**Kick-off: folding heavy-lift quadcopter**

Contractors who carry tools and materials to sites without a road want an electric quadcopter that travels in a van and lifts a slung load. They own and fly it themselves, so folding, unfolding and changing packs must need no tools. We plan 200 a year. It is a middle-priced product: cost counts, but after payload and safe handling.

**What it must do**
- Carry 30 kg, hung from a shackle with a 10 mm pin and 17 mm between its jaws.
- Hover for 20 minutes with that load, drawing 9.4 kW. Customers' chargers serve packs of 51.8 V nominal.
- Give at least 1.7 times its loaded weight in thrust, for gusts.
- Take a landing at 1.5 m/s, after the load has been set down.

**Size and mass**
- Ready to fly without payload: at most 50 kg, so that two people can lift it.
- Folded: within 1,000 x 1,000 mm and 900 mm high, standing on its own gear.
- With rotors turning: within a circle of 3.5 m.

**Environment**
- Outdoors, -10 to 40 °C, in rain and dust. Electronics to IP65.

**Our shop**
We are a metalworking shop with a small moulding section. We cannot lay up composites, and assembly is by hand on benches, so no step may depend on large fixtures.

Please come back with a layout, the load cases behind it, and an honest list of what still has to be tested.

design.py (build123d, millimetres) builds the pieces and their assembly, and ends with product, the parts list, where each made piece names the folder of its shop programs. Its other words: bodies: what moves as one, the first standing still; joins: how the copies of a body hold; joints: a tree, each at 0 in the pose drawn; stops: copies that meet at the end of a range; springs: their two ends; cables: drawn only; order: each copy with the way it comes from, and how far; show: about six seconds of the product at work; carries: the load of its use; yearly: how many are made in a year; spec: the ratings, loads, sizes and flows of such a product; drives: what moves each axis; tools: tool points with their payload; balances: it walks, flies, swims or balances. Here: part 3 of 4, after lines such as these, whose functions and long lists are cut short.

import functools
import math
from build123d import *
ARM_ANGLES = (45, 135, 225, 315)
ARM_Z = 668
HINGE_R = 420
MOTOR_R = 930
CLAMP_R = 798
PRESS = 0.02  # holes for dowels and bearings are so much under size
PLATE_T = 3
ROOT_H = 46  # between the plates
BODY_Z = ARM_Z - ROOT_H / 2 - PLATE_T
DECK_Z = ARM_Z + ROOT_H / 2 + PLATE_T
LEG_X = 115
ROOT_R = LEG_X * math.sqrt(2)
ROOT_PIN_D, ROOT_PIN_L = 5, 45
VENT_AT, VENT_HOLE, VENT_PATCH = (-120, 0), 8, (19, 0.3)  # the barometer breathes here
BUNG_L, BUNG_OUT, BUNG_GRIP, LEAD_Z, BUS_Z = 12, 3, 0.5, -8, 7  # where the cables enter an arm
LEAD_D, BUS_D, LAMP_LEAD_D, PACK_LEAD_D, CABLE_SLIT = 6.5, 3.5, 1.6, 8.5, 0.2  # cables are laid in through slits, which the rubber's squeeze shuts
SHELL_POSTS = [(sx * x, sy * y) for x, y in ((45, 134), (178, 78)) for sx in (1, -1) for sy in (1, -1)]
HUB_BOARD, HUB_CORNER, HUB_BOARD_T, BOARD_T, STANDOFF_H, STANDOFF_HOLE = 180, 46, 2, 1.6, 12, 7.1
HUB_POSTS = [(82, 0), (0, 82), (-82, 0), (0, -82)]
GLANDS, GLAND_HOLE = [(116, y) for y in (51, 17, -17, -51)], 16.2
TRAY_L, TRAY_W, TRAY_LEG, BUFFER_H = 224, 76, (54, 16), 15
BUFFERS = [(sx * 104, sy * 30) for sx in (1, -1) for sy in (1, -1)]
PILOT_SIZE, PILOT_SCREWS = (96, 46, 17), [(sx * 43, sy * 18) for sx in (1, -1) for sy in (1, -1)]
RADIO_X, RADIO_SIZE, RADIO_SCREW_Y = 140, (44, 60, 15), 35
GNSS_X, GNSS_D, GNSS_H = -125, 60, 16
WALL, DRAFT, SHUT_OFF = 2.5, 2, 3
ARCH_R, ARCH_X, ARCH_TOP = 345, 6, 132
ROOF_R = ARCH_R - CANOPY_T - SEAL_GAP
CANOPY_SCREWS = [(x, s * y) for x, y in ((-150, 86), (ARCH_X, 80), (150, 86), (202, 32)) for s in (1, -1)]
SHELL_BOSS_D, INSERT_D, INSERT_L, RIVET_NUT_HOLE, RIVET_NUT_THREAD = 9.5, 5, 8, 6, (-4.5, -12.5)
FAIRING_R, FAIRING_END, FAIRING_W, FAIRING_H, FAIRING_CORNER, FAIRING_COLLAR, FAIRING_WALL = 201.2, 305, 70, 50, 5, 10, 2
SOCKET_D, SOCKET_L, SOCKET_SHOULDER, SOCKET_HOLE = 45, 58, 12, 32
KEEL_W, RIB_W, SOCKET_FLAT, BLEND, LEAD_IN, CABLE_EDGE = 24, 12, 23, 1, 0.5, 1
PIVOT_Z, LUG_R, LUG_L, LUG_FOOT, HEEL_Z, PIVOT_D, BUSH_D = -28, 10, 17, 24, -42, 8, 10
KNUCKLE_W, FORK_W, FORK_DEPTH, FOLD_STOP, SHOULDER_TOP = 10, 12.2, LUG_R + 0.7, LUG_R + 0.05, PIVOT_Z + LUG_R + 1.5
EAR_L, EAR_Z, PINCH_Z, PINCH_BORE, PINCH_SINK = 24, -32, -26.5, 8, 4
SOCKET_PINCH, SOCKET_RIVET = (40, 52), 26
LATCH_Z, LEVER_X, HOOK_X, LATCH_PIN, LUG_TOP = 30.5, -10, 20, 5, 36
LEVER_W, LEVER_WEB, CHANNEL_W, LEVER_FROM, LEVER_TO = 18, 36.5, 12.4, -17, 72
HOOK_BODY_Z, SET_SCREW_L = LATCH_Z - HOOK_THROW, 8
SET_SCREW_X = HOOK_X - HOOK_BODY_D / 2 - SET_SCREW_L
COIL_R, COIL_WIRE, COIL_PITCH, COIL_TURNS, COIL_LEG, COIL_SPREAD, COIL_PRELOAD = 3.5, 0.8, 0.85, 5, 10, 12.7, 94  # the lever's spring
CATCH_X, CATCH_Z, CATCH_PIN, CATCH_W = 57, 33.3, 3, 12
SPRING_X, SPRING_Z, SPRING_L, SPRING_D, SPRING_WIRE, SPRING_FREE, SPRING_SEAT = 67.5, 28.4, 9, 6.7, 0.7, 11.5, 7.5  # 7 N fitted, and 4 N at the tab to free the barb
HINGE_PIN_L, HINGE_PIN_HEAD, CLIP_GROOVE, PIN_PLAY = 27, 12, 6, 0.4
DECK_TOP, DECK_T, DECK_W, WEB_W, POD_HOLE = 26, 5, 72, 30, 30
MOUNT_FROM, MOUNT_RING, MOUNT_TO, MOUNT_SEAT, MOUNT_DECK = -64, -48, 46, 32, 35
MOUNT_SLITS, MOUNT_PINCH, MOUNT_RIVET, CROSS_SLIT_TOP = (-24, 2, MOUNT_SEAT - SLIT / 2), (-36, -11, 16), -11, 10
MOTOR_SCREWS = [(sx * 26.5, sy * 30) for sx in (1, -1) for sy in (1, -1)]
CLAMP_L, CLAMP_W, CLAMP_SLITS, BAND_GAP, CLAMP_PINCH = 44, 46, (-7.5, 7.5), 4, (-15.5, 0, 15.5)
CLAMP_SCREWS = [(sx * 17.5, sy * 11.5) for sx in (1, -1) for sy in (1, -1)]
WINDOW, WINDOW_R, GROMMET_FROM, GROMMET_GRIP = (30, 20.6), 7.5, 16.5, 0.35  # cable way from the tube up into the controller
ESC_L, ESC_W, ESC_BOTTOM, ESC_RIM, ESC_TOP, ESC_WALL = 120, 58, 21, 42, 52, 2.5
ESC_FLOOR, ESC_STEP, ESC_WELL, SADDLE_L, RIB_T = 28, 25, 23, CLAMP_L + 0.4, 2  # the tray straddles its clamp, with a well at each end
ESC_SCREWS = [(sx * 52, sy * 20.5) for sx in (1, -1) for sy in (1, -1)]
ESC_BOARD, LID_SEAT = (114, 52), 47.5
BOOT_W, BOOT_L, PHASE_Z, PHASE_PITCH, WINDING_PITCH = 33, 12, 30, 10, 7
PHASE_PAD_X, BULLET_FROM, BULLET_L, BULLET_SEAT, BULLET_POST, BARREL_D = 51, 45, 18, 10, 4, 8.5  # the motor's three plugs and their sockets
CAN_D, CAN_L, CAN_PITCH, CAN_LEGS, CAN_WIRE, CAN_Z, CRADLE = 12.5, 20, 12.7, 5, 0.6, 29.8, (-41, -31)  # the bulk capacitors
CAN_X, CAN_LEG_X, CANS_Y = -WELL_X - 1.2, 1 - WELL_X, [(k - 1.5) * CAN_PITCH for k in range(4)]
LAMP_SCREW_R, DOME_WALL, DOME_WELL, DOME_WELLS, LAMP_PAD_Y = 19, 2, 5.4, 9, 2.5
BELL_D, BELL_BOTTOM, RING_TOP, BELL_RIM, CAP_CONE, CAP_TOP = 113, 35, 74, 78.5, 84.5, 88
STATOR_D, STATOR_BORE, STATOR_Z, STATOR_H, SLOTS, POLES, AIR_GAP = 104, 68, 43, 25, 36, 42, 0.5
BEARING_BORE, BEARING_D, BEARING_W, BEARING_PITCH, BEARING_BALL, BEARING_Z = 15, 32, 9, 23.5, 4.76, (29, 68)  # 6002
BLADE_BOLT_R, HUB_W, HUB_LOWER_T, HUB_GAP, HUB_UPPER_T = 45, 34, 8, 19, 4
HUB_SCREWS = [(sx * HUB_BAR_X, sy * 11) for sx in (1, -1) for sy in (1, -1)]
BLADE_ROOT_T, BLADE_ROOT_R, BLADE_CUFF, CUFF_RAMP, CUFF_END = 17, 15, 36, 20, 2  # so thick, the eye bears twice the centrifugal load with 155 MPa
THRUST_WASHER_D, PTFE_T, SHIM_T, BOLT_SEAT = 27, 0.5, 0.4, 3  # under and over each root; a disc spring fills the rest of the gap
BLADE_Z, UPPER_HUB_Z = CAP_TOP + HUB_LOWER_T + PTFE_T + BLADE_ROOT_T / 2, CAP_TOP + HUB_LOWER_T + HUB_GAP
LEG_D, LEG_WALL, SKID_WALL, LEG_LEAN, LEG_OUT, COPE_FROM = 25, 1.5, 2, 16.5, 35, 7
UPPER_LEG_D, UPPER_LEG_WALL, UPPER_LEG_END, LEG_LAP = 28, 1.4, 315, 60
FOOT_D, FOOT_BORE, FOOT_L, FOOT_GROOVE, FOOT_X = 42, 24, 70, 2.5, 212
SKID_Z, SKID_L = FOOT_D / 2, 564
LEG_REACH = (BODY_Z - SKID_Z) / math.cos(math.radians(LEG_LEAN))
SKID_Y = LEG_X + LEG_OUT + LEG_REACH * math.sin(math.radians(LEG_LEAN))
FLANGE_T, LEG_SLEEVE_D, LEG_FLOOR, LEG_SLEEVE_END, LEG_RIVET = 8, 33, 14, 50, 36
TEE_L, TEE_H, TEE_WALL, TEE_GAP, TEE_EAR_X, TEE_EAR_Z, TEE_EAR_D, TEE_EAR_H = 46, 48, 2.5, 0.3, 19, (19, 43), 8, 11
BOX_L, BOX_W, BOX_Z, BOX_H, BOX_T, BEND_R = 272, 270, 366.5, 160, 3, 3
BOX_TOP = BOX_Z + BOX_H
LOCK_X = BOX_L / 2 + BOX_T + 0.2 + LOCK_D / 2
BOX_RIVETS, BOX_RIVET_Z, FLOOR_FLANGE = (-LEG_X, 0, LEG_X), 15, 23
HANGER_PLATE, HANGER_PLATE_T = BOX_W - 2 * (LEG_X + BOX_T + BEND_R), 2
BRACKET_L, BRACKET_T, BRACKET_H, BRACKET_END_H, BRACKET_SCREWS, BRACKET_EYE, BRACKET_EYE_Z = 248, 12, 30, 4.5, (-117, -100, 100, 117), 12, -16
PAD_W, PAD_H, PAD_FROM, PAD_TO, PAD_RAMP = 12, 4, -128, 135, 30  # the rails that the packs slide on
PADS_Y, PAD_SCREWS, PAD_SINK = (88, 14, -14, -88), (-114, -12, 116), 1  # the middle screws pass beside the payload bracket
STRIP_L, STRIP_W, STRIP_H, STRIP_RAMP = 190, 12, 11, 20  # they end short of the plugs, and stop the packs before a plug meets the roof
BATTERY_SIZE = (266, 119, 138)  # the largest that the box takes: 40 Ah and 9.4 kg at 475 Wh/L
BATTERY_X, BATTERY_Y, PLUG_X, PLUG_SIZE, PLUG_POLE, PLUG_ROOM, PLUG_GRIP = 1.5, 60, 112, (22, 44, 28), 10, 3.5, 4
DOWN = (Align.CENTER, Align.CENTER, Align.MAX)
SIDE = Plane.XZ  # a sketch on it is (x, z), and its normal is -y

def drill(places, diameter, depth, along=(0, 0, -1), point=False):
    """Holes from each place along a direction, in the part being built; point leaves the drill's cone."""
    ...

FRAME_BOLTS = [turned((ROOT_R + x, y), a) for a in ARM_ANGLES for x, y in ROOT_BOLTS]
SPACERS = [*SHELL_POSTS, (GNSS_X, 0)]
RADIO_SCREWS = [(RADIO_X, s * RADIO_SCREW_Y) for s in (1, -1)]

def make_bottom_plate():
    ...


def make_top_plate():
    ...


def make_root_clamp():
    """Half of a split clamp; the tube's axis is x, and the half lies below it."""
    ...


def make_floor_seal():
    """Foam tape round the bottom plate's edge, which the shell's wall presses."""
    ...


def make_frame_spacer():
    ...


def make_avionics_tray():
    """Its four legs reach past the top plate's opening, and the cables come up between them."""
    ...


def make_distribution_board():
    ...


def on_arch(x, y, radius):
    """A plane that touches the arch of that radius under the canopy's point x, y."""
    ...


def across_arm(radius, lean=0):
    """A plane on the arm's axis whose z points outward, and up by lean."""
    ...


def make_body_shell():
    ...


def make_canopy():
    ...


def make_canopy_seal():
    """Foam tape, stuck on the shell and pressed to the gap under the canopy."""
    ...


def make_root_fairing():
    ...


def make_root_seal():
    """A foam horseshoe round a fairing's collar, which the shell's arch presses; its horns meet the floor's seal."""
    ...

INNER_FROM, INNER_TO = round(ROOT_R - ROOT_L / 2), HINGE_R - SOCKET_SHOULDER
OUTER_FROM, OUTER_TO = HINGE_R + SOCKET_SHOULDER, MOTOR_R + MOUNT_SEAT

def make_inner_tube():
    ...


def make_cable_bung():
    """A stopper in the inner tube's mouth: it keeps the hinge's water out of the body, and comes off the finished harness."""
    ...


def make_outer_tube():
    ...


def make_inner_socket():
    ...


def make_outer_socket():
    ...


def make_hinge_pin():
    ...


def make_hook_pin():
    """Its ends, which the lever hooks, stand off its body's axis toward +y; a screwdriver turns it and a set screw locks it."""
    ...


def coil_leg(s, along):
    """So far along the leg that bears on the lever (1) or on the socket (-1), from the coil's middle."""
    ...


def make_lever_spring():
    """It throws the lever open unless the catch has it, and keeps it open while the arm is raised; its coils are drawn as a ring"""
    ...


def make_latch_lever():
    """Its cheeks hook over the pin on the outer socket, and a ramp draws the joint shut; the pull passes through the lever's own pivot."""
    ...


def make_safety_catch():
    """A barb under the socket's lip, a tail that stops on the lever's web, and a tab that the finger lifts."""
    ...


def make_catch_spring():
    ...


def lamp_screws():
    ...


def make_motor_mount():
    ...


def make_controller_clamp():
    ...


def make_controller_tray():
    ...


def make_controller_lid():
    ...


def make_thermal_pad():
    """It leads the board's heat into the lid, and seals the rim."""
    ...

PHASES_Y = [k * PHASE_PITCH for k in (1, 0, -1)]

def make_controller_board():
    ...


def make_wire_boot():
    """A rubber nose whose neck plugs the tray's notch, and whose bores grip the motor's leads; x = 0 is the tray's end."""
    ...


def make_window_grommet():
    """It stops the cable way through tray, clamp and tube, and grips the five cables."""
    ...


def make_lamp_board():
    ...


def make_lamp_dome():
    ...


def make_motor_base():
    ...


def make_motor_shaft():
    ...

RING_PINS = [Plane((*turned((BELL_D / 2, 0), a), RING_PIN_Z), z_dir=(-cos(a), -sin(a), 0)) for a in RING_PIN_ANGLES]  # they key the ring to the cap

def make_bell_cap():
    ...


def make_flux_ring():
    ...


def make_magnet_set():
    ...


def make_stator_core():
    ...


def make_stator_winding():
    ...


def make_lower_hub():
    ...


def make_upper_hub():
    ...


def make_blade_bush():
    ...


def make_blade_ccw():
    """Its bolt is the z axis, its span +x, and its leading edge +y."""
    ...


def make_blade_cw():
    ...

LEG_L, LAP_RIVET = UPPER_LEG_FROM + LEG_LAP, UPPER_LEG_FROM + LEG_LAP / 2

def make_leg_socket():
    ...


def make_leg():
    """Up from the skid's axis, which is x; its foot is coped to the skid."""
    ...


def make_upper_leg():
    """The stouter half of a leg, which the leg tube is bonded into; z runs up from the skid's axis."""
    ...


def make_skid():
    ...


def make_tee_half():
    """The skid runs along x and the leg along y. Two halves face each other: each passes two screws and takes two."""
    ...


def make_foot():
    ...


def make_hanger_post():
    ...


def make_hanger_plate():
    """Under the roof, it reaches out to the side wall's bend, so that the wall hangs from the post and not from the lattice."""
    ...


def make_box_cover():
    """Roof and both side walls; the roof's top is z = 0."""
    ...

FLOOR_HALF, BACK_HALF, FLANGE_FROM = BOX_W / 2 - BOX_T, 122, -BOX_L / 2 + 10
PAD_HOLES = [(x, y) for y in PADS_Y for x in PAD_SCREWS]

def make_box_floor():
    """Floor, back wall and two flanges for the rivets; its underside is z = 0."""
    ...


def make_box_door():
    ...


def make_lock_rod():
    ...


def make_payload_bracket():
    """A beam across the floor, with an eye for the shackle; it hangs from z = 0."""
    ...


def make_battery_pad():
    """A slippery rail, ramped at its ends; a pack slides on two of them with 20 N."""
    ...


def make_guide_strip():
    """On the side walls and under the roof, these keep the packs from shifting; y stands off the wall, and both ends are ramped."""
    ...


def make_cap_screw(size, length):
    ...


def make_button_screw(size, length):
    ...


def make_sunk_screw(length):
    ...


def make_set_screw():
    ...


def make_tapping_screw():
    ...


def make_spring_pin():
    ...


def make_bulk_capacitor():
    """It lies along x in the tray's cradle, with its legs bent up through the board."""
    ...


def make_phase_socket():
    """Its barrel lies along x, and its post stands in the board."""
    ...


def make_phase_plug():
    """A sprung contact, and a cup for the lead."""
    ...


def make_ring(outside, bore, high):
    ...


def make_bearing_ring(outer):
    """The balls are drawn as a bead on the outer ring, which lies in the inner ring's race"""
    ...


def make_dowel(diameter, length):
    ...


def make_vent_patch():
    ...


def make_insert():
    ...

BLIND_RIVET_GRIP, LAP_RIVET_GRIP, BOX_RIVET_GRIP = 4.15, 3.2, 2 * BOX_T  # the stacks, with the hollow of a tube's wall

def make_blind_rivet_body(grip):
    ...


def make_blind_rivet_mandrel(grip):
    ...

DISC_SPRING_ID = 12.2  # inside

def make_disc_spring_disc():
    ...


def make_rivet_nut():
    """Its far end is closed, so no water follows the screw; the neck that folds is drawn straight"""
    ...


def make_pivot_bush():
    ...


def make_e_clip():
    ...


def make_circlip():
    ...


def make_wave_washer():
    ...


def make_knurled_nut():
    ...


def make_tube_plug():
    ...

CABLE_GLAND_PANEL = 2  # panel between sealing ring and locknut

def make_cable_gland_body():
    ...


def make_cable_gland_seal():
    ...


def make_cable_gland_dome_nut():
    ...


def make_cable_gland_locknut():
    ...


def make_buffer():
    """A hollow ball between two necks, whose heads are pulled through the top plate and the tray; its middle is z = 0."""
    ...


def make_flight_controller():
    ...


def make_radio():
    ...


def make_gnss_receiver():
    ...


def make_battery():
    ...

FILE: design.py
def make_battery_plug():
    length, width, high = PLUG_SIZE
    with BuildPart() as plug:
        with BuildSketch():
            RectangleRounded(length, width, 3)
        extrude(amount=high)
        with BuildSketch(Plane.XY.offset(high)):
            RectangleRounded(length + 2 * PLUG_GRIP, width + 2 * PLUG_GRIP, 3 + PLUG_GRIP)  # the fingers hook under this rim
        extrude(amount=-PLUG_GRIP / 2)
        Box(length - 6 + 2 * PRESS, width - 6 + 2 * PRESS, 12, align=DOWN)
        drill([(0, s * PLUG_POLE, high) for s in (1, -1)], PACK_LEAD_D + 0.5, high + 12)  # the leads' sockets
    return plug.part


# ======== Places

ARMS = [Rot(0, 0, a) * Pos(0, 0, ARM_Z) for a in ARM_ANGLES]
HINGES = [arm * Pos(HINGE_R, 0, 0) for arm in ARMS]
CLAMPS = [arm * Pos(CLAMP_R, 0, 0) for arm in ARMS]
MOTORS = [arm * Pos(MOTOR_R, 0, 0) for arm in ARMS]
HUBS = [motor * Rot(0, 0, 90) for motor in MOTORS]
BLADES = [[hub * Rot(0, 0, a) * Pos(BLADE_BOLT_R, 0, BLADE_Z) for a in (0, 180)] for hub in HUBS]
HANDS = ("CW", "CCW", "CW", "CCW")  # neighbours are given opposite hands, or the aircraft would spin
LAMPS = [motor * Plane((MOUNT_TO, 0, 0), x_dir=(0, 1, 0), z_dir=(1, 0, 0)).location for motor in MOTORS]
BODY = Pos(0, 0, BODY_Z)
CORNERS = [(1, 1), (-1, 1), (-1, -1), (1, -1)]
LEG_SEATS = [Pos(sx * LEG_X, sy * LEG_X, BODY_Z) * Rot(0, 0, 90 - 90 * sy) for sx, sy in CORNERS]
LEGS = [seat * Pos(0, LEG_OUT, 0) * Rot(LEG_LEAN, 0, 0) * Pos(0, 0, -LEG_REACH) for seat in LEG_SEATS]
TEES = [leg * Rot(0, 0, a) * Rot(90, 0, 0) for leg in LEGS for a in (0, 180)]
SKID_ENDS = [Pos(0, sy * SKID_Y, SKID_Z) * Rot(0, 90 * sx, 0) for sx, sy in CORNERS]
HUB_Z, TRAY_Z, BATTERY_Z = BODY_Z + STANDOFF_H, DECK_Z + BUFFER_H, BOX_Z + BOX_T + PAD_H
BOX_MIDDLE = BOX_Z + BOX_H / 2


def facing(point, way):
    """Puts a part's origin at the point, with its z along way."""
    return Plane(point, z_dir=way).location


TO_SIDE, TO_FAR, TO_FLOOR = (0, 1, 0), (0, -1, 0), (0, 0, -1)
ARM_RIVETS = [arm * facing((x, SOCKET_D / 2, 0), TO_SIDE) for arm in ARMS for x in (HINGE_R - SOCKET_RIVET, HINGE_R + SOCKET_RIVET, MOTOR_R + MOUNT_RIVET)]
LEG_RIVETS = [leg * facing((0, LEG_SLEEVE_D / 2, LEG_REACH - LEG_RIVET), TO_SIDE) for leg in LEGS]
LAP_RIVETS = [leg * facing((0, UPPER_LEG_D / 2, LAP_RIVET), TO_SIDE) for leg in LEGS]
WALL_RIVETS = [facing((x, s * BOX_W / 2, BOX_Z + BOX_RIVET_Z), (0, s, 0)) for s in (1, -1) for x in BOX_RIVETS]
GLAND_SEATS = [facing((x, y, BODY_Z), TO_FLOOR) for x, y in GLANDS]
RIVETS = [*ARM_RIVETS, *LEG_RIVETS]
STRIPS = [Plane(at, x_dir=(1, 0, 0), z_dir=Vector(1, 0, 0).cross(Vector(off))).location * Pos(0, 0, -STRIP_W / 2) for at, off in (
    *[((0, s * FLOOR_HALF, BOX_MIDDLE), (0, -s, 0)) for s in (1, -1)], *[((0, s * BATTERY_Y, BOX_TOP - BOX_T), TO_FLOOR) for s in (1, -1)])]
SEALING_WASHER_T = 0.8
ROOTS = [blade for pair in BLADES for blade in pair]
ROOT_SEAT, ROOT_TOP = -BLADE_ROOT_T / 2 - PTFE_T, BLADE_ROOT_T / 2

if __name__ == "__main__":
    rivet, mandrel = make_blind_rivet_body(BLIND_RIVET_GRIP), make_blind_rivet_mandrel(BLIND_RIVET_GRIP)
    pinch, button_4x10, cap_4x60 = make_cap_screw(4, 20), make_button_screw(4, 10), make_cap_screw(4, 60)
    clamp, spacer, tee = make_root_clamp(), make_frame_spacer(), make_tee_half()
    outer_ring, inner_ring = make_bearing_ring(True), make_bearing_ring(False)

    def at(places, piece):
        return [place * piece for place in places]

    assembly = Compound(children=[
        BODY * make_bottom_plate(),  # Bottom plate-1
        BODY * make_floor_seal(),  # Floor seal-1
        Pos(*VENT_AT, BODY_Z + PLATE_T) * make_vent_patch(),  # Vent patch-1
        Pos(0, 0, DECK_Z - PLATE_T) * make_top_plate(),  # Top plate-1
        *at([arm * Pos(ROOT_R, 0, 0) * Rot(a, 0, 0) for arm in ARMS for a in (0, 180)], clamp),  # Root clamp
        *at([Pos(x, y, DECK_Z) for x, y in FRAME_BOLTS], make_cap_screw(5, 60)),  # Frame bolt, thread lock
        *at([*[facing((x, y, DECK_Z - PLATE_T), TO_FLOOR) for x, y in SHELL_POSTS], Pos(GNSS_X, 0, DECK_Z)], spacer),  # Frame spacer
        BODY * make_body_shell(),  # Body shell-1
        *at([facing((x, y, DECK_Z), TO_FLOOR) for x, y in SHELL_POSTS], make_insert()),  # Shell insert
        *at([facing((x, y, BODY_Z), TO_FLOOR) for x, y in SHELL_POSTS], cap_4x60),  # Shell screw, nylon patch
        *at([BODY * on_arch(x, y, ROOF_R).location for x, y in CANOPY_SCREWS], make_rivet_nut()),  # Rivet nut
        BODY * make_canopy_seal(),  # Canopy seal-1
        BODY * make_canopy(),  # Canopy-1
        *at([BODY * on_arch(x, y, ARCH_R).location for x, y in CANOPY_SCREWS], make_button_screw(4, 14)),  # Canopy screw, nylon patch
        *at([Pos(x, y, BODY_Z) for x, y in HUB_POSTS], make_ring(STANDOFF_HOLE, 4, STANDOFF_H)),  # Board standoff
        Pos(0, 0, HUB_Z) * make_distribution_board(),  # Distribution board-1
        *at([Pos(x, y, HUB_Z + HUB_BOARD_T) for x, y in HUB_POSTS], button_4x10),  # Board screw, thread lock
        *at(GLAND_SEATS, make_cable_gland_body()),  # Gland body
        *at(GLAND_SEATS, make_cable_gland_seal()),  # Gland seal
        *at(GLAND_SEATS, make_cable_gland_dome_nut()),  # Gland dome nut
        *at([seat * Pos(0, 0, CABLE_GLAND_PANEL - PLATE_T) for seat in GLAND_SEATS], make_cable_gland_locknut()),  # Gland locknut
        *at([Pos(x, y, DECK_Z + BUFFER_H / 2) for x, y in BUFFERS], make_buffer()),  # Rubber buffer
        Pos(0, 0, TRAY_Z) * make_avionics_tray(),  # Avionics tray-1
        Pos(0, 0, TRAY_Z + PLATE_T) * make_flight_controller(),  # Flight controller-1
        Pos(RADIO_X, 0, DECK_Z) * make_radio(),  # Radio link-1
        *at([*[Pos(x, y, TRAY_Z + PLATE_T + 3) for x, y in PILOT_SCREWS], *[Pos(x, y, DECK_Z + 3) for x, y in RADIO_SCREWS]], make_cap_screw(3, 6)),  # Avionics screw, nylon patch
        Pos(GNSS_X, 0, DECK_Z + ROOT_H) * make_gnss_receiver(),  # GNSS receiver-1
        facing((GNSS_X, 0, DECK_Z - PLATE_T), TO_FLOOR) * make_ring(9, 4.3, 0.8),  # GNSS washer-1
        facing((GNSS_X, 0, DECK_Z - PLATE_T - 0.8), TO_FLOOR) * make_cap_screw(4, 55),  # GNSS screw, nylon patch-1
        *at([arm * Pos(INNER_FROM, 0, 0) for arm in ARMS], make_inner_tube()),  # Inner tube
        *at([arm * facing((ROOT_R, -ROOT_PIN_L / 2, 0), TO_SIDE) for arm in ARMS], make_dowel(ROOT_PIN_D, ROOT_PIN_L)),  # Root pin
        *at([arm * across_arm(INNER_FROM - BUNG_OUT).location for arm in ARMS], make_cable_bung()),  # Cable bung
        *at([arm * across_arm(FAIRING_R).location for arm in ARMS], make_root_fairing()),  # Root fairing
        *at([arm * across_arm(FAIRING_R, SHUT_OFF).location for arm in ARMS], make_root_seal()),  # Root seal
        *at(HINGES, make_inner_socket()),  # Inner socket
        *at(HINGES, make_outer_socket()),  # Outer socket
        *at([hinge * facing((-u, KEEL_W / 2 - PINCH_SINK, PINCH_Z), TO_SIDE) for hinge in HINGES for u in SOCKET_PINCH], pinch),  # Inner pinch screw, thread lock
        *at([hinge * facing((u, KEEL_W / 2 - PINCH_SINK, PINCH_Z), TO_SIDE) for hinge in HINGES for u in SOCKET_PINCH], pinch),  # Outer pinch screw, thread lock
        *at(RIVETS, rivet),  # Blind rivet
        *at(RIVETS, mandrel),  # Rivet mandrel
        *at([hinge * facing((0, s * KNUCKLE_W / 2, PIVOT_Z), (0, s, 0)) for hinge in HINGES for s in (1, -1)], make_pivot_bush()),  # Pivot bush
        *at([hinge * facing((0, KEEL_W / 2, PIVOT_Z), TO_SIDE) for hinge in HINGES], make_hinge_pin()),  # Hinge pin
        *at([hinge * Plane((0, -KEEL_W / 2 - PIN_PLAY - 0.05, PIVOT_Z), x_dir=(0, 0, 1), z_dir=TO_FAR).location for hinge in HINGES], make_e_clip()),  # Hinge clip
        *at(HINGES, make_latch_lever()),  # Latch lever
        *at([hinge * facing((LEVER_X, -LEVER_W / 2, LATCH_Z), TO_SIDE) for hinge in HINGES], make_dowel(LATCH_PIN, LEVER_W)),  # Lever pin
        *at([hinge * Pos(LEVER_X, 0, LATCH_Z) for hinge in HINGES], make_lever_spring()),  # Lever spring
        *at([hinge * Pos(HOOK_X, 0, HOOK_BODY_Z) * SIDE.location for hinge in HINGES], make_hook_pin()),  # Hook pin
        *at([hinge * facing((SET_SCREW_X, 0, HOOK_BODY_Z), (-1, 0, 0)) for hinge in HINGES], make_set_screw()),  # Hook set screw, thread lock
        *at(HINGES, make_safety_catch()),  # Safety catch
        *at([hinge * facing((CATCH_X, -LEVER_W / 2, CATCH_Z), TO_SIDE) for hinge in HINGES], make_dowel(CATCH_PIN, LEVER_W)),  # Catch pin
        *at([hinge * Pos(SPRING_X, 0, SPRING_Z) for hinge in HINGES], make_catch_spring()),  # Catch spring
        *at([arm * Pos(OUTER_FROM, 0, 0) for arm in ARMS], make_outer_tube()),  # Outer tube
        *at(CLAMPS, make_controller_clamp()),  # Controller clamp
        *at([place * facing((x, KEEL_W / 2 - PINCH_SINK, PINCH_Z), TO_SIDE) for place in CLAMPS for x in CLAMP_PINCH], pinch),  # Clamp pinch screw, thread lock
        *at(CLAMPS, make_controller_tray()),  # Controller tray
        *at([place * Pos(x, y, ESC_FLOOR) for place in CLAMPS for x, y in CLAMP_SCREWS], make_ring(7, 4.1, SEALING_WASHER_T)),  # Tray sealing washer
        *at([place * Pos(x, y, ESC_FLOOR + SEALING_WASHER_T) for place in CLAMPS for x, y in CLAMP_SCREWS], button_4x10),  # Tray screw, thread lock
        *at([place * Pos(0, 0, GROMMET_FROM) for place in CLAMPS], make_window_grommet()),  # Window grommet
        *at([place * Pos(0, y, CAN_Z) for place in CLAMPS for y in CANS_Y], make_bulk_capacitor()),  # Bulk capacitor

        *at([place * Pos(ESC_L / 2, 0, 0) for place in CLAMPS], make_wire_boot()),  # Wire boot
        *at([place * Pos(0, 0, ESC_RIM) * Rot(180, 0, 0) for place in CLAMPS], make_controller_board()),  # Speed controller board
        *at([place * Pos(0, y, PHASE_Z) for place in CLAMPS for y in PHASES_Y], make_phase_socket()),  # Phase socket
        *at([place * facing((BULLET_FROM, y, PHASE_Z), (1, 0, 0)) for place in CLAMPS for y in PHASES_Y], make_phase_plug()),  # Phase plug
        *at([place * Pos(0, 0, ESC_RIM) for place in CLAMPS], make_thermal_pad()),  # Thermal pad
        *at(CLAMPS, make_controller_lid()),  # Controller lid
        *at([place * Pos(x, y, LID_SEAT) for place in CLAMPS for x, y in ESC_SCREWS], make_ring(5.5, 3.2, 0.5)),  # Lid sealing washer
        *at([place * Pos(x, y, LID_SEAT + 0.5) for place in CLAMPS for x, y in ESC_SCREWS], make_cap_screw(3, 14)),  # Lid screw, thread lock
        *at(MOTORS, make_motor_mount()),  # Motor mount
        *at([motor * facing((x, KEEL_W / 2 - PINCH_SINK, PINCH_Z), TO_SIDE) for motor in MOTORS for x in MOUNT_PINCH], pinch),  # Mount pinch screw, thread lock
        *at(LAMPS, make_lamp_board()),  # Lamp board
        *at([lamp * Pos(0, 0, BOARD_T) for lamp in LAMPS], make_lamp_dome()),  # Lamp dome
        *at([lamp * Pos(x, y, BOARD_T + DOME_WALL) for lamp in LAMPS for x, y in lamp_screws()], make_cap_screw(2.5, 10)),  # Dome screw, nylon patch
        *at(MOTORS, make_motor_base()),  # Motor base
        *at([motor * facing((x, y, DECK_TOP - DECK_T), TO_FLOOR) for motor in MOTORS for x, y in MOTOR_SCREWS], make_cap_screw(5, 12)),  # Motor screw, thread lock
        *at(MOTORS, make_stator_core()),  # Stator core
        *at(MOTORS, make_stator_winding()),  # Stator winding
        *at([motor * Pos(0, 0, z) for motor in MOTORS for z in BEARING_Z], outer_ring),  # Bearing outer ring
        *at([motor * Pos(0, 0, z) for motor in MOTORS for z in BEARING_Z], inner_ring),  # Bearing inner ring
        *at([motor * Pos(0, 0, BEARING_Z[1] + BEARING_W) for motor in MOTORS], make_wave_washer()),  # Wave washer
        *at(MOTORS, make_motor_shaft()),  # Motor shaft
        *at([motor * Pos(0, 0, BEARING_Z[0] - 1) for motor in MOTORS], make_circlip()),  # Shaft circlip
        *at(HUBS, make_bell_cap()),  # Bell cap
        *at(HUBS, make_flux_ring()),  # Flux ring
        *at([hub * pin.location for hub in HUBS for pin in RING_PINS], make_spring_pin()),  # Ring pin
        *at(MOTORS, make_magnet_set()),  # Rotor magnets
        *at([hub * Pos(0, 0, CAP_TOP) for hub in HUBS], make_lower_hub()),  # Lower hub
        *at([hub * Pos(0, 0, UPPER_HUB_Z) for hub in HUBS], make_upper_hub()),  # Upper hub
        *at([hub * Pos(x, y, UPPER_HUB_Z + HUB_UPPER_T) for hub in HUBS for x, y in HUB_SCREWS], make_cap_screw(5, 40)),  # Hub screw, thread lock
        *at([root * Pos(0, 0, ROOT_SEAT) for root in ROOTS], make_blade_bush()),  # Blade bush
        *at([root * Pos(0, 0, ROOT_SEAT) for root in ROOTS], make_ring(THRUST_WASHER_D, DISC_SPRING_ID, PTFE_T)),  # Thrust washer
        *at([root * Pos(0, 0, ROOT_TOP) for root in ROOTS], make_ring(THRUST_WASHER_D, DISC_SPRING_ID, SHIM_T)),  # Friction washer
        *at([root * Pos(0, 0, ROOT_TOP + SHIM_T) for root in ROOTS], make_disc_spring_disc()),  # Disc spring
        *at([root * Pos(0, 0, ROOT_SEAT + HUB_GAP + BOLT_SEAT) for root in ROOTS], make_cap_screw(8, 30)),  # Blade bolt, thread lock
        *at([*BLADES[0], *BLADES[2]], make_blade_cw()),  # Propeller blade CW
        *at([*BLADES[1], *BLADES[3]], make_blade_ccw()),  # Propeller blade CCW
        *at(LEG_SEATS, make_leg_socket()),  # Leg socket
        *at(LEGS, make_upper_leg()),  # Upper leg
        *at(LEGS, make_leg()),  # Leg tube
        *at(LAP_RIVETS, make_blind_rivet_body(LAP_RIVET_GRIP)),  # Leg rivet
        *at(LAP_RIVETS, make_blind_rivet_mandrel(LAP_RIVET_GRIP)),  # Leg rivet mandrel
        *at([Pos(0, s * SKID_Y, SKID_Z) * Rot(s * LEG_LEAN, 0, 0) for s in (1, -1)], make_skid()),  # Skid
        *at(TEES, tee),  # Tee half
        *at([place * Pos(TEE_EAR_X, y, TEE_EAR_H) for place in TEES for y in TEE_EAR_Z], make_tapping_screw()),  # Tee screw
        *at([end * Pos(0, 0, FOOT_X) for end in SKID_ENDS], make_foot()),  # Foot
        *at([end * Pos(0, 0, SKID_L / 2) for end in SKID_ENDS], make_tube_plug()),  # Skid plug
        *at([Pos(sx * LEG_X, sy * LEG_X, BOX_TOP) for sx, sy in CORNERS], make_hanger_post()),  # Hanger post
        *at([facing((sx * LEG_X, sy * LEG_X, BOX_TOP - BOX_T), TO_FLOOR) for sx, sy in CORNERS], make_hanger_plate()),  # Hanger plate
        *at([facing((sx * LEG_X, sy * LEG_X, BOX_TOP - BOX_T - HANGER_PLATE_T), TO_FLOOR) for sx, sy in CORNERS], make_cap_screw(6, 120)),  # Hanger bolt, thread lock
        Pos(0, 0, BOX_TOP) * make_box_cover(),  # Box cover-1
        *at(STRIPS, make_guide_strip()),  # Guide strip
        Pos(0, 0, BOX_Z) * make_box_floor(),  # Box floor-1
        *at(WALL_RIVETS, make_blind_rivet_body(BOX_RIVET_GRIP)),  # Box rivet
        *at(WALL_RIVETS, make_blind_rivet_mandrel(BOX_RIVET_GRIP)),  # Box rivet mandrel
        Plane((BOX_L / 2, 0, BOX_MIDDLE), x_dir=(0, 1, 0), z_dir=(1, 0, 0)).location * make_box_door(),  # Box door-1
        facing((LOCK_X, 0, BOX_MIDDLE), TO_SIDE) * make_lock_rod(),  # Lock rod-1
        *at([facing((LOCK_X, s * BOX_W / 2, BOX_MIDDLE), (0, s, 0)) for s in (1, -1)], make_knurled_nut()),  # Lock nut, nylon patch
        Pos(0, 0, BOX_Z) * make_payload_bracket(),  # Payload bracket-1
        *at([Pos(0, y, BOX_Z + BOX_T) for y in BRACKET_SCREWS], make_button_screw(5, 8)),  # Bracket screw, thread lock
        *at([Pos(0, y, BOX_Z + BOX_T) for y in PADS_Y], make_battery_pad()),  # Battery pad
        *at([Pos(x, y, BATTERY_Z - PAD_SINK) for x, y in PAD_HOLES], make_sunk_screw(6)),  # Pad screw, nylon patch
        *at([Pos(BATTERY_X, s * BATTERY_Y, BATTERY_Z) for s in (1, -1)], make_battery()),  # Battery
        *at([Pos(PLUG_X, s * BATTERY_Y, BATTERY_Z + BATTERY_SIZE[2]) for s in (1, -1)], make_battery_plug()),  # Battery plug
    ])


# ======== Product


def of(name, k=0, each=1):
    """The copies of a piece that belong to arm, leg or side k."""
    return [f"{name}-{k * each + j + 1}" for j in range(each)]


def one(name, k=0):
    return f"{name}-{k + 1}"


def blade(k, j):
    return f"Propeller blade {HANDS[k]}-{2 * (k // 2) + j + 1}"


def rivet_parts(place):
    return [one(name, RIVETS.index(place)) for name in ("Blind rivet", "Rivet mandrel")]


def spot(place, x, y, z):
    return [round(v, 3) for v in (place * Pos(x, y, z)).position]


def way(place, x, y, z):
    return [round(v, 5) for v in (place * Pos(x, y, z)).position - place.position]


def put(copies, coming=None, travel=40, **more):
    step = {"put": [copies] if isinstance(copies, str) else copies, **more}
    return step | {"from": coming, "travel": travel} if coming else step


def made(folder, material, finish):
    return {"folder": folder, "material": material, "finish": finish}


def screw(name):
    return {"bought": name, "finish": "stainless steel"}


def tapped(size, pitch, start, end, male=False):
    return {"male": male, "d": size, "pitch": pitch, "from": [0, 0, start], "to": [0, 0, end]}


AL6061, AL7075, AL5052, NYLON = "aluminium 6061-T6", "aluminium 7075-T6", "aluminium 5052-H32", "PA6-GF30"
GRAPHITE, GUNMETAL, SILVER, MOULDED = "#3c3d40 anodised aluminium", "#6b6c70 anodised aluminium", "#b4b5b8 anodised aluminium", "#424346 plastic"
GLAND = "cable gland M16 x 1.5, cable 4.5 to 10 mm, nylon, IP68"
BLIND_RIVET, BOX_RIVET = "blind rivet 4 x 8, dome, aluminium, grip 3 to 5", "blind rivet ISO 15983 4 x 10, dome, stainless A2, grip 4.5 to 6.5"
MOTOR_KIT = "frameless outrunner motor, stator 104 x 25, 36 slots, 42 poles, 80 KV, 11 N m"
ABOVE, BELOW, FOUR = [0, 0, 1], [0, 0, -1], range(4)
BLADE_FOLD, LEVER_LIFT, CATCH_LIFT, ARM_FOLD = 116, 64, 18, 90

pieces = {
    "Bottom plate": made("bottom_plate", AL6061, GRAPHITE),  # soft enough for the clinched standoffs
    "Top plate": made("top_plate", AL7075, GRAPHITE),
    "Root clamp": made("root_clamp", AL6061, GRAPHITE),
    "Frame spacer": made("frame_spacer", AL6061, GRAPHITE),
    "Body shell": made("body_shell", NYLON, MOULDED),
    "Canopy": made("canopy", "ASA", "#55565a plastic"),
    "Root fairing": made("root_fairing", NYLON, MOULDED),
    "Avionics tray": made("avionics_tray", AL6061, GRAPHITE),
    "Distribution board": made("distribution_board", "FR4", "#2f7fb0 plastic"),
    "Inner tube": made("inner_tube", AL7075, GRAPHITE),
    "Outer tube": made("outer_tube", AL7075, GRAPHITE),
    "Inner socket": made("inner_socket", AL6061, GRAPHITE),
    "Outer socket": made("outer_socket", AL6061, GRAPHITE),
    "Hinge pin": made("hinge_pin", "stainless steel 420", "stainless steel"),
    "Latch lever": made("latch_lever", AL7075, GUNMETAL),
    "Hook pin": made("hook_pin", "stainless steel 303", "stainless steel"),
    "Lever spring": made("lever_spring", "stainless spring steel 301", "stainless steel") | {"flexible": True},
    "Safety catch": made("safety_catch", AL7075, GUNMETAL),
    "Catch spring": made("catch_spring", "stainless steel 304", "stainless steel"),
    "Controller clamp": made("controller_clamp", AL6061, GRAPHITE),
    "Controller tray": made("controller_tray", AL6061, SILVER),
    "Controller lid": made("controller_lid", AL6061, GUNMETAL),
    "Speed controller board": made("controller_board", "FR4", "green plastic"),
    "Thermal pad": made("thermal_pad", "silicone", "grey rubber"),  # a ceramic-filled grade of 3 W/mK
    "Wire boot": made("wire_boot", "rubber EPDM", "#4a4b4e rubber"),
    "Window grommet": made("window_grommet", "rubber EPDM", "black rubber"),
    "Motor mount": made("motor_mount", AL6061, GRAPHITE),
    "Lamp board": made("lamp_board", "FR4", "white plastic"),
    "Lamp dome": made("lamp_dome", "PC", "#c4c5c8 plastic"),  # an opal grade that the lamp shines through
    "Motor base": made("motor_base", AL6061, GRAPHITE),
    "Motor shaft": made("motor_shaft", "stainless steel 420", "stainless steel"),
    "Bell cap": made("bell_cap", AL7075, GRAPHITE),
    "Flux ring": made("flux_ring", "mild steel S235", "#77787c nickel"),
    "Lower hub": made("lower_hub", AL7075, GUNMETAL),
    "Upper hub": made("upper_hub", AL7075, GUNMETAL),
    "Blade bush": made("blade_bush", "stainless steel 303", "stainless steel"),
    "Propeller blade CW": made("blade_cw", "PPS-GF40", MOULDED),
    "Propeller blade CCW": made("blade_ccw", "PPS-GF40", MOULDED),
    "Leg socket": made("leg_socket", AL6061, GRAPHITE),
    "Upper leg": made("upper_leg", AL7075, GRAPHITE),
    "Leg tube": made("leg_tube", AL7075, GRAPHITE),
    "Skid": made("skid", AL7075, GRAPHITE),
    "Tee half": made("tee_half", NYLON, MOULDED),
    "Foot": made("foot", "rubber EPDM", "#4a4b4e rubber"),
    "Hanger post": made("hanger_post", AL6061, GRAPHITE),
    "Box cover": made("box_cover", AL5052, GRAPHITE),
    "Box floor": made("box_floor", AL5052, GRAPHITE),
    "Box door": made("box_door", AL5052, GRAPHITE),
    "Lock rod": made("lock_rod", AL7075, GUNMETAL),
    "Payload bracket": made("payload_bracket", AL7075, GRAPHITE),
    "Battery pad": made("battery_pad", "acetal (POM)", "black plastic"),
    "Hanger plate": made("hanger_plate", AL7075, GRAPHITE),
    "Guide strip": made("guide_strip", "rubber EPDM", "black rubber"),
    "Cable bung": made("cable_bung", "rubber EPDM", "black rubber"),
    "Root seal": made("root_seal", "foam", "#424346 foam"),  # closed-cell EPDM
    "Frame bolt, thread lock": screw("ISO4762 M5x60"),
    "Shell screw, nylon patch": screw("ISO4762 M4x60"),
    "GNSS screw, nylon patch": screw("ISO4762 M4x55"),
    "Canopy screw, nylon patch": {"bought": "ISO7380 M4x14", "finish": "#55565a paint"},
    **{f"{name} screw, thread lock": screw("ISO7380 M4x10") for name in ("Board", "Tray")},
    "Pad screw, nylon patch": screw("ISO10642 M3x6"),
    "GNSS washer": screw("ISO7089 M4"),
    **{f"{name} pinch screw, thread lock": screw("ISO4762 M4x20") for name in ("Inner", "Outer", "Clamp", "Mount")},
    "Avionics screw, nylon patch": screw("ISO4762 M3x6"),
    "Lid screw, thread lock": screw("ISO4762 M3x14"),
    "Dome screw, nylon patch": screw("ISO4762 M2.5x10"),
    "Motor screw, thread lock": screw("ISO4762 M5x12"),
    "Hub screw, thread lock": screw("ISO4762 M5x40"),
    "Blade bolt, thread lock": screw("ISO4762 M8x30"),
    "Hanger bolt, thread lock": screw("ISO4762 M6x120"),
    "Bracket screw, thread lock": screw("ISO7380 M5x8"),
    "Tee screw": {"bought": "TAPPING 3.5x22", "finish": "#303033 zinc flake"},
    "Lock nut, nylon patch": {"bought": "DIN466 M5", "finish": "#303033 zinc flake"},
    "Shell insert": {"bought": "INSERT M4x8"},
    "Board standoff": {"bought": "STANDOFF M4x12"},
    "Root pin": screw("ISO2338 5x45"),
    "Lever pin": screw("ISO2338 5x18"),
    "Hook set screw, thread lock": screw("ISO4026 M4x8"),
    "Ring pin": {"bought": "slotted spring pin ISO 8752 2 x 4, heavy duty", "material": "stainless spring steel 301", "finish": "stainless steel", "grams": 0.06},
    "Catch pin": screw("ISO2338 3x18"),
    "Hinge clip": {"bought": "DIN6799 6", "finish": "stainless steel", "flexible": True},
    "Bearing outer ring": {"bought": "BEARING 6002"},  # 2RS, drawn without its seals
    "Bearing inner ring": {"bought": "BEARING 6002"},
    "Blind rivet": {"bought": BLIND_RIVET, "material": "aluminium AlMg3.5", "finish": GRAPHITE, "grams": 0.33, "set": True},
    "Rivet mandrel": {"bought": BLIND_RIVET, "material": "mild steel", "finish": "zinc steel", "grams": 0.37, "set": True},
    "Leg rivet": {"bought": BLIND_RIVET, "material": "aluminium AlMg3.5", "finish": GRAPHITE, "grams": 0.33, "set": True},
    "Leg rivet mandrel": {"bought": BLIND_RIVET, "material": "mild steel", "finish": "zinc steel", "grams": 0.37, "set": True},
    "Box rivet": {"bought": BOX_RIVET, "material": "stainless steel 304", "finish": "blackened stainless steel", "grams": 1.13, "set": True},
    "Box rivet mandrel": {"bought": BOX_RIVET, "material": "stainless steel 304", "finish": "stainless steel", "grams": 0.43, "set": True},
    "Rivet nut": {"bought": "closed-end rivet nut M4 x 15.5, flat head with sealant under it, sheet 0.5-3, steel", "material": "zinc steel", "finish": "zinc steel", "grams": 2, "threads": [tapped(4, 0.7, *RIVET_NUT_THREAD)]},
    "Pivot bush": {"bought": "flanged composite bush 8 x 10 x 5.5, flange 15", "material": "mild steel strip with sintered bronze and PTFE lining", "finish": "tin-plated steel", "grams": 1.9},
    "Shaft circlip": {"bought": "shaft circlip DIN 471 15 x 1, groove 14.3 x 1.1", "material": "spring steel", "finish": "blackened spring steel", "grams": 0.7, "flexible": True},
    "Wave washer": {"bought": "wave spring washer 15 x 20 x 0.25, for 15 mm shaft, 35 N", "material": "spring steel", "finish": "bright steel", "grams": 0.3, "flexible": True},  # preloads the bearings
    "Thrust washer": {"bought": "ptfe washer 12.2 x 27 x 0.5", "material": "PTFE", "finish": "white plastic", "grams": 0.5},
    "Friction washer": {"bought": "shim washer 12.2 x 27 x 0.4, spring-hard", "material": "stainless spring steel 301", "finish": "stainless steel", "grams": 1.4},
    # Drawn free, and pressed from 1.6 to 1.1: 530 N, which hold a blade with about 2 N m against the 0.5 N m of its weight
    "Disc spring": {"bought": "disc spring DIN 2093 C, 25 x 12.2 x 0.7, 600 N", "material": "stainless spring steel 301", "finish": "stainless steel", "grams": 2.05, "flexible": True},
    "Lid sealing washer": {"bought": "polyamide sealing washer 3.2 x 5.5 x 0.5", "material": "PA6", "finish": "black plastic", "grams": 0.01},
    "Tray sealing washer": {"bought": "polyamide sealing washer 4.1 x 7 x 0.8", "material": "PA6", "finish": "black plastic", "grams": 0.02},
    "Bulk capacitor": {"bought": "low-ESR electrolytic capacitor 330 uF 80 V, 12.5 x 20, 125 C", "material": "aluminium", "finish": "black plastic", "grams": 3.8},
    "Phase socket": {"bought": "right-angle bullet socket 6.5 mm, 200 A, with solder post", "material": "brass", "finish": "gold", "grams": 4.5},
    "Phase plug": {"bought": "bullet plug 6.5 mm, 200 A, for 10 mm2", "material": "brass", "finish": "gold", "grams": 4},
    "Skid plug": {"bought": "ribbed plug for round tube 25 x 2", "material": "polyethylene", "finish": "black plastic", "grams": 2.9},
    "Gland body": {"bought": GLAND, "material": "pa6", "finish": "black plastic", "grams": 3.3, "threads": [tapped(16, 1.5, 1, -7, male=True)]},
    "Gland seal": {"bought": GLAND, "material": "rubber", "finish": "black rubber", "grams": 1},
    "Gland dome nut": {"bought": GLAND, "material": "pa6", "finish": "black plastic", "grams": 2.1},
    "Gland locknut": {"bought": GLAND, "material": "pa6", "finish": "black plastic", "grams": 1.3, "threads": [tapped(16, 1.5, -2, -7)]},
    "Rubber buffer": {"bought": "hollow damper ball 17 x 25, 30 Shore A, 0.7 N/mm, for 7 mm holes in 3 mm plates", "material": "silicone rubber", "finish": "black rubber", "grams": 1.5},
    "Canopy seal": {"bought": "self-adhesive EPDM foam tape 6 x 1.5", "material": "foam", "finish": "black foam", "grams": 2},
    "Floor seal": {"bought": "self-adhesive EPDM foam tape 3 x 3", "material": "foam", "finish": "black foam", "grams": 2},
    "Vent patch": {"bought": "self-adhesive venting membrane 19 mm on a polyester backing, IP67", "material": "PET", "finish": "black plastic", "grams": 0.1},
    "Stator core": {"bought": MOTOR_KIT, "material": "electrical steel", "finish": "#3d6b45 paint", "grams": 560},
    "Stator winding": {"bought": MOTOR_KIT, "material": "copper", "finish": "copper", "grams": 280},
    "Rotor magnets": {"bought": MOTOR_KIT, "material": "NdFeB", "finish": "nickel", "grams": 111},  # 42 single N42SH magnets, drawn as one ring
    "Flight controller": {"bought": "flight controller 5 V 3 W, IP65, triple IMU, barometer, two CAN ports", "material": "ABS", "finish": "#d9701e plastic", "grams": 75},
    "Radio link": {"bought": "2.4 GHz control and telemetry radio 12 V 4 W, IP65, with built-in aerials", "material": "ABS", "finish": "black plastic", "grams": 60},
    "GNSS receiver": {"bought": "GNSS receiver and compass 5 V 0.5 W, IP65, CAN", "material": "ABS", "finish": "black plastic", "grams": 50, "threads": [tapped(4, 0.7, 0, 8)]},
    "Battery": {"bought": "lithium battery pack 14S 51.8 V 40 Ah, 10 C, hard case with recessed grip, protection board, 300 A fuse and thermistor", "material": "lithium pouch cells", "finish": "#202022 plastic", "grams": 9400},
    "Battery plug": {"bought": "keyed anti-spark battery plug, two poles, 250 A", "material": "PA6", "finish": "black plastic", "grams": 70},
}

bodies, joints, stops, drives, springs, joins, order = {"frame": ["Bottom plate-1"]}, [], [], [], [], [], []
for k in FOUR:
    n, hinge, motor = k + 1, HINGES[k], MOTORS[k]
    out, inward, side, far = way(hinge, 1, 0, 0), way(hinge, -1, 0, 0), way(hinge, 0, 1, 0), way(hinge, 0, -1, 0)
    this = lambda name: one(name, k)
    rivets, outer_rings, inner_rings = [rivet_parts(ARM_RIVETS[3 * k + j]) for j in range(3)], of("Bearing outer ring", k, 2), of("Bearing inner ring", k, 2)
    bushes, thrust_washers, washers, discs = (of(name, k, 2) for name in ("Blade bush", "Thrust washer", "Friction washer", "Disc spring"))
    cans, sockets, plugs, ring_pins = of("Bulk capacitor", k, len(CANS_Y)), of("Phase socket", k, 3), of("Phase plug", k, 3), of("Ring pin", k, len(RING_PINS))
    bodies[f"arm {n}"] = [
        *map(this, ("Outer socket", "Outer tube", "Hook pin", "Hook set screw, thread lock", "Controller clamp", "Controller tray", "Window grommet", "Wire boot", "Speed controller board", "Thermal pad", "Controller lid",
                    "Motor mount", "Lamp board", "Lamp dome", "Motor base", "Stator core", "Stator winding")),
        *rivets[1], *rivets[2], *outer_rings, *of("Outer pinch screw, thread lock", k, 2), *of("Pivot bush", k, 2), *of("Clamp pinch screw, thread lock", k, 3), *of("Mount pinch screw, thread lock", k, 3),
        *cans, *sockets, *plugs, *of("Tray sealing washer", k, 4),
        *of("Tray screw, thread lock", k, 4), *of("Lid sealing washer", k, 4), *of("Lid screw, thread lock", k, 4), *of("Dome screw, nylon patch", k, 3), *of("Motor screw, thread lock", k, 4)]
    bodies[f"lever {n}"] = [this("Latch lever"), this("Catch pin"), this("Catch spring")]
    bodies[f"catch {n}"] = [this("Safety catch")]
    bodies[f"rotor {n}"] = [*map(this, ("Bell cap", "Flux ring", "Rotor magnets", "Motor shaft", "Shaft circlip", "Wave washer", "Lower hub", "Upper hub")),
                            *inner_rings, *ring_pins, *bushes, *thrust_washers, *washers, *discs, *of("Hub screw, thread lock", k, 4), *of("Blade bolt, thread lock", k, 2)]
    joints += [
        {"name": f"fold {n}", "type": "hinge", "on": "frame", "moves": f"arm {n}", "at": spot(hinge, 0, 0, PIVOT_Z), "axis": side, "range": [0, ARM_FOLD],
         "after": {f"catch {n}": CATCH_LIFT, f"latch {n}": LEVER_LIFT}, "holds_by": [this("Latch lever"), this("Hook pin")]},
        {"name": f"latch {n}", "type": "hinge", "on": "frame", "moves": f"lever {n}", "at": spot(hinge, LEVER_X, 0, LATCH_Z), "axis": far, "range": [0, LEVER_LIFT],
         "after": {f"catch {n}": CATCH_LIFT}, "holds_by": [this("Safety catch"), this("Outer socket")]},
        {"name": f"catch {n}", "type": "hinge", "on": f"lever {n}", "moves": f"catch {n}", "at": spot(hinge, CATCH_X, 0, CATCH_Z), "axis": far, "range": [0, CATCH_LIFT]},
        {"name": f"rotor {n}", "type": "hinge", "on": f"arm {n}", "moves": f"rotor {n}", "at": spot(motor, 0, 0, STATOR_Z), "axis": BELOW if HANDS[k] == "CW" else ABOVE},
    ]
    for j, letter in enumerate("ab"):
        bodies[f"blade {n}{letter}"] = [blade(k, j)]
        joints.append({"name": f"blade fold {n}{letter}", "type": "hinge", "on": f"rotor {n}", "moves": f"blade {n}{letter}", "at": spot(BLADES[k][j], 0, 0, 0), "axis": ABOVE,
                       "range": [-BLADE_FOLD, BLADE_FOLD], "holds_by": [washers[j], blade(k, j)]})
        stops += [{"joint": f"blade fold {n}{letter}", "at": end, "between": [blade(k, j), this("Lower hub")]} for end in (-BLADE_FOLD, BLADE_FOLD)]
    stops += [
        *[{"joint": f"fold {n}", "at": end, "between": [this("Outer socket"), this("Inner socket")]} for end in (0, ARM_FOLD)],
        {"joint": f"latch {n}", "at": 0, "between": [this("Latch lever"), this("Outer socket")]},
        {"joint": f"latch {n}", "at": LEVER_LIFT, "between": [this("Latch lever"), this("Inner socket")]},
        *[{"joint": f"catch {n}", "at": end, "between": [this("Safety catch"), this("Latch lever")]} for end in (0, CATCH_LIFT)],
    ]
    # The propeller lifts 18 kg with 9 N m at 2150 rpm, and 36 kg with 17.5 N m at 3000 rpm, which is 72 % of the motor's free speed
    drives.append({"joint": f"rotor {n}", "by": [this("Stator core"), this("Rotor magnets")], "rated": 11, "peak": 22, "speed": 18000})
    springs.append({"copy": this("Catch spring"), "from": [f"lever {n}", spot(hinge, SPRING_X, 0, SPRING_Z + SPRING_L)], "to": [f"catch {n}", spot(hinge, SPRING_X, 0, SPRING_Z)]})
    springs.append({"copy": this("Lever spring"), **{end: [body, spot(hinge * Pos(LEVER_X, 0, LATCH_Z), *coil_leg(s, COIL_LEG))] for end, body, s in (("from", "frame", -1), ("to", f"lever {n}", 1))}})
    joins += [
        *[[half, this("Inner tube"), "clamp"] for half in of("Root clamp", k, 2)],
        [this("Root pin"), this("Inner tube"), "press"],
        [this("Cable bung"), this("Inner tube"), "press"],
        [this("Root fairing"), this("Inner tube"), "glue"],
        [this("Root seal"), this("Root fairing"), "glue"],
        [this("Inner socket"), this("Inner tube"), "clamp"],
        *[[this(name), this("Outer tube"), "clamp"] for name in ("Outer socket", "Controller clamp", "Motor mount")],
        *[[bush, this("Outer socket"), "press"] for bush in of("Pivot bush", k, 2)],
        [this("Hinge clip"), this("Hinge pin"), "snap"],
        [this("Lever pin"), this("Inner socket"), "press"],
        [this("Catch pin"), this("Latch lever"), "press"],
        [this("Window grommet"), this("Controller tray"), "press"],
        *[[can, this("Controller tray"), "glue"] for can in cans],  # bedded in silicone, which leads their heat into the tray
        *[[part, this("Speed controller board"), "solder"] for part in (*cans, *sockets)],
        *[[plug, socket, "press"] for plug, socket in zip(plugs, sockets)],  # held by its sprung contact and the boot's grip, and pulled by hand
        [this("Wire boot"), this("Controller tray"), "glue"],
        [this("Stator core"), this("Motor base"), "glue"],
        *[[ring, this("Motor base"), "press"] for ring in outer_rings],  # with retaining compound, as the warm aluminium lets go
        [this("Shaft circlip"), this("Motor shaft"), "snap"],
        [this("Motor shaft"), this("Bell cap"), "press"],
        [this("Flux ring"), this("Bell cap"), "glue"],
        *[[pin, this("Flux ring"), "press"] for pin in ring_pins],
        [this("Rotor magnets"), this("Flux ring"), "glue"],
        [this("Upper leg"), this("Leg socket"), "glue"],
        [this("Leg tube"), this("Upper leg"), "glue"],
        *[[half, tube, "clamp"] for half in of("Tee half", k, 2) for tube in (this("Leg tube"), one("Skid", k // 2))],
        [this("Foot"), one("Skid", k // 2), "press"],
        [this("Skid plug"), one("Skid", k // 2), "press"],
        [this("Board standoff"), "Bottom plate-1", "press"],  # clinched
        [this("Guide strip"), "Box cover-1", "glue"],
    ]
    order += [
        {"group": f"bell {n}", "steps": [put(this("Flux ring")), put(this("Rotor magnets"), ABOVE), put(this("Bell cap"), ABOVE),
                                         *[put(pin, way(HUBS[k] * seat.location, 0, 0, -1), 10) for pin, seat in zip(ring_pins, RING_PINS)], put(this("Motor shaft"), ABOVE, 70)]},
        {"group": f"board {n}", "steps": [put(this("Speed controller board")), put(sockets, BELOW)]},
        {"group": f"motor {n}", "steps": [
            put(this("Motor base")), put([this("Stator core"), this("Stator winding")], ABOVE, 50), put([outer_rings[0], inner_rings[0]], BELOW), put([outer_rings[1], inner_rings[1]], ABOVE),
            put(this("Wave washer"), ABOVE), put(f"@bell {n}", ABOVE, 70), put(this("Shaft circlip"), BELOW)]},
        {"group": f"outer arm {n}", "steps": [
            put(this("Outer tube")), put(this("Outer socket"), inward, 60), put(rivets[1], side), put(of("Outer pinch screw, thread lock", k, 2), side),
            put(of("Pivot bush", k, 2)[0], side), put(of("Pivot bush", k, 2)[1], far), put(this("Hook pin"), side), put(this("Hook set screw, thread lock"), inward),
            put(this("Controller clamp"), out, 200), put(of("Clamp pinch screw, thread lock", k, 3), side), put(this("Motor mount"), out, 110), put(rivets[2], side), put(of("Mount pinch screw, thread lock", k, 3), side),
            put(this("Controller tray"), ABOVE), put(of("Tray sealing washer", k, 4), ABOVE), put(of("Tray screw, thread lock", k, 4), ABOVE), put(this("Window grommet"), ABOVE),
            *[put(can, ABOVE) for can in cans], put(this("Wire boot"), ABOVE), put(f"@board {n}", ABOVE),
            put(this("Thermal pad"), ABOVE), put(this("Controller lid"), ABOVE), put(of("Lid sealing washer", k, 4), ABOVE), put(of("Lid screw, thread lock", k, 4), ABOVE),
            put(this("Lamp board"), out), put(this("Lamp dome"), out), put(of("Dome screw, nylon patch", k, 3), out),
            put(plugs, out, 30), put(f"@motor {n}", ABOVE), put(of("Motor screw, thread lock", k, 4), BELOW, 60)]},
        {"group": f"latch {n}", "steps": [put(this("Latch lever")), put(this("Catch spring"), BELOW), put(this("Safety catch"), BELOW), put(this("Catch pin"), side)]},
        {"group": f"arm {n}", "steps": [
            put(this("Inner tube")), put(this("Root pin"), side, 50), put(this("Cable bung"), inward), put(this("Root fairing"), out, 220), put(this("Root seal"), inward),
            put(this("Inner socket"), out, 60), put(rivets[0], side), put(of("Inner pinch screw, thread lock", k, 2), side),
            put(f"@outer arm {n}", out), put(this("Hinge pin"), side), put(this("Hinge clip"), BELOW, 15),
            put(this("Lever spring"), ABOVE), {"put": [f"@latch {n}"], "path": [way(hinge, 2, 0, 0), [0, 0, 30]]}, put(this("Lever pin"), side)]},
        {"group": f"propeller {n}", "steps": [
            put(this("Lower hub")), put(bushes, ABOVE), put(thrust_washers, ABOVE), put([blade(k, 0), blade(k, 1)], ABOVE), put(washers, ABOVE), put(discs, ABOVE), put(this("Upper hub"), ABOVE),
            put(of("Blade bolt, thread lock", k, 2), ABOVE)]},
    ]

joins += [
    *[[insert, "Body shell-1", "press"] for insert in of("Shell insert", 0, 8)],  # knurled, and melted in
    *[[nut, "Body shell-1", "crimp"] for nut in of("Rivet nut", 0, len(CANOPY_SCREWS))],
    ["Canopy seal-1", "Body shell-1", "glue"],
    ["Floor seal-1", "Bottom plate-1", "glue"],
    ["Vent patch-1", "Bottom plate-1", "glue"],
    *[[spacer, "Top plate-1", "press"] for spacer in of("Frame spacer", 0, len(SPACERS))],
    *[[buffer, plate, "snap"] for buffer in of("Rubber buffer", 0, len(BUFFERS)) for plate in ("Top plate-1", "Avionics tray-1")],
    *[[one("Battery", s), pad, "rests"] for s in (0, 1) for pad in of("Battery pad", s, 2)],
    *[[one("Battery plug", s), one("Battery", s), "press"] for s in (0, 1)],  # held by its sprung contacts, and pulled by hand
]
roof_ways = [way(on_arch(x, y, ROOF_R).location, 0, 0, 1) for x, y in CANOPY_SCREWS]
avionics_screws = of("Avionics screw, nylon patch", 0, 6)
order += [
    {"group": "deck", "steps": [put("Top plate-1"), put(of("Rubber buffer", 0, 4), ABOVE), put(of("Frame spacer", 0, 8), BELOW),
                                put("Frame spacer-9", ABOVE), put("GNSS receiver-1", ABOVE), put("GNSS washer-1", BELOW), put("GNSS screw, nylon patch-1", BELOW, 60)]},
    {"group": "shell", "steps": [put("Body shell-1"), put(of("Shell insert", 0, 8), BELOW, 70), *[put(one("Rivet nut", j), up) for j, up in enumerate(roof_ways)], put("Canopy seal-1", ABOVE, 90)]},
    {"group": "cover", "steps": [put("Box cover-1"), *[put(one("Guide strip", k), way(STRIPS[k], 0, 1, 0)) for k in FOUR]]},
    {"group": "floor", "steps": [put("Box floor-1"), put("Payload bracket-1", BELOW), put(of("Bracket screw, thread lock", 0, 4), ABOVE), put(of("Battery pad", 0, 4), ABOVE),
                                 put(of("Pad screw, nylon patch", 0, len(PAD_HOLES)), ABOVE)]},
    *[{"group": f"leg {k + 1}", "steps": [put(one("Upper leg", k)), put(one("Leg tube", k), way(LEGS[k], 0, 0, -1), 70), put([one("Leg rivet", k), one("Leg rivet mandrel", k)], way(LEGS[k], 0, 1, 0))]} for k in FOUR],
    put("Bottom plate-1"), put(of("Board standoff", 0, 4), BELOW), put("Vent patch-1", ABOVE), put("Floor seal-1", ABOVE),
    *[put([one(f"Gland {name}", k) for name in ("body", "seal", "dome nut")], BELOW) for k in FOUR], put(of("Gland locknut", 0, 4), ABOVE),
    put(of("Root clamp", 0, 8)[::2], ABOVE), *[put(f"@arm {k + 1}", ABOVE, 60) for k in FOUR], put(of("Root clamp", 0, 8)[1::2], ABOVE),
    put("@deck", ABOVE), put(of("Leg socket", 0, 4), BELOW), put(of("Frame bolt, thread lock", 0, 16), ABOVE, 70),
    put("Distribution board-1", ABOVE, 120), put(of("Board screw, thread lock", 0, 4), ABOVE, 60),
    put("Avionics tray-1", ABOVE, 20), put(["Flight controller-1", "Radio link-1"], ABOVE), put(avionics_screws, ABOVE),
    put("@shell", ABOVE, 140), put(of("Shell screw, nylon patch", 0, 8), BELOW, 70), put("Canopy-1", ABOVE, 100), *[put(one("Canopy screw, nylon patch", j), up) for j, up in enumerate(roof_ways)],
    put(of("Hanger post", 0, 4), BELOW), put("@cover", BELOW), put(of("Hanger plate", 0, 4), BELOW, 160), put(of("Hanger bolt, thread lock", 0, 4), BELOW, 280),
    put("@floor", BELOW, 170), *[put([one("Box rivet", j), one("Box rivet mandrel", j)], way(place, 0, 0, 1)) for j, place in enumerate(WALL_RIVETS)],
    *[step for k in FOUR for step in (put(f"@leg {k + 1}", way(LEGS[k], 0, 0, -1), 50), put(rivet_parts(LEG_RIVETS[k]), way(LEGS[k], 0, 1, 0)))],
    *[put(one("Skid", s), way(LEGS[2 * s], 0, 0, -1)) for s in (0, 1)],
    *[put(one("Tee half", j), way(place, 0, 0, 1)) for j, place in enumerate(TEES)],
    *[put(of("Tee screw", j, 2), way(place, 0, 0, 1)) for j, place in enumerate(TEES)],
    *[put(one(name, k), way(SKID_ENDS[k], 0, 0, 1), 80) for name in ("Foot", "Skid plug") for k in FOUR],
    *[step for k in FOUR for step in (put(f"@propeller {k + 1}", ABOVE), put(of("Hub screw, thread lock", k, 4), ABOVE, 50))],
    put(of("Battery", 0, 2), [1, 0, 0], 290), put(of("Battery plug", 0, 2), ABOVE, 30), put("Box door-1", [1, 0, 0]), put("Lock rod-1", [0, 1, 0], 300),
    put("Lock nut, nylon patch-1", [0, 1, 0], 20), put("Lock nut, nylon patch-2", [0, -1, 0], 20),
]


def cable(diameter, colour, *runs):
    """Each run is a body, a place, and the cable's points there as (x, y, z) and its heading."""
    through = [[body, spot(place, *at), way(place, *Vector(heading).normalized())] for body, place, points in runs for at, heading in points]
    return {"d": diameter, "finish": f"{colour} rubber", "through": through}
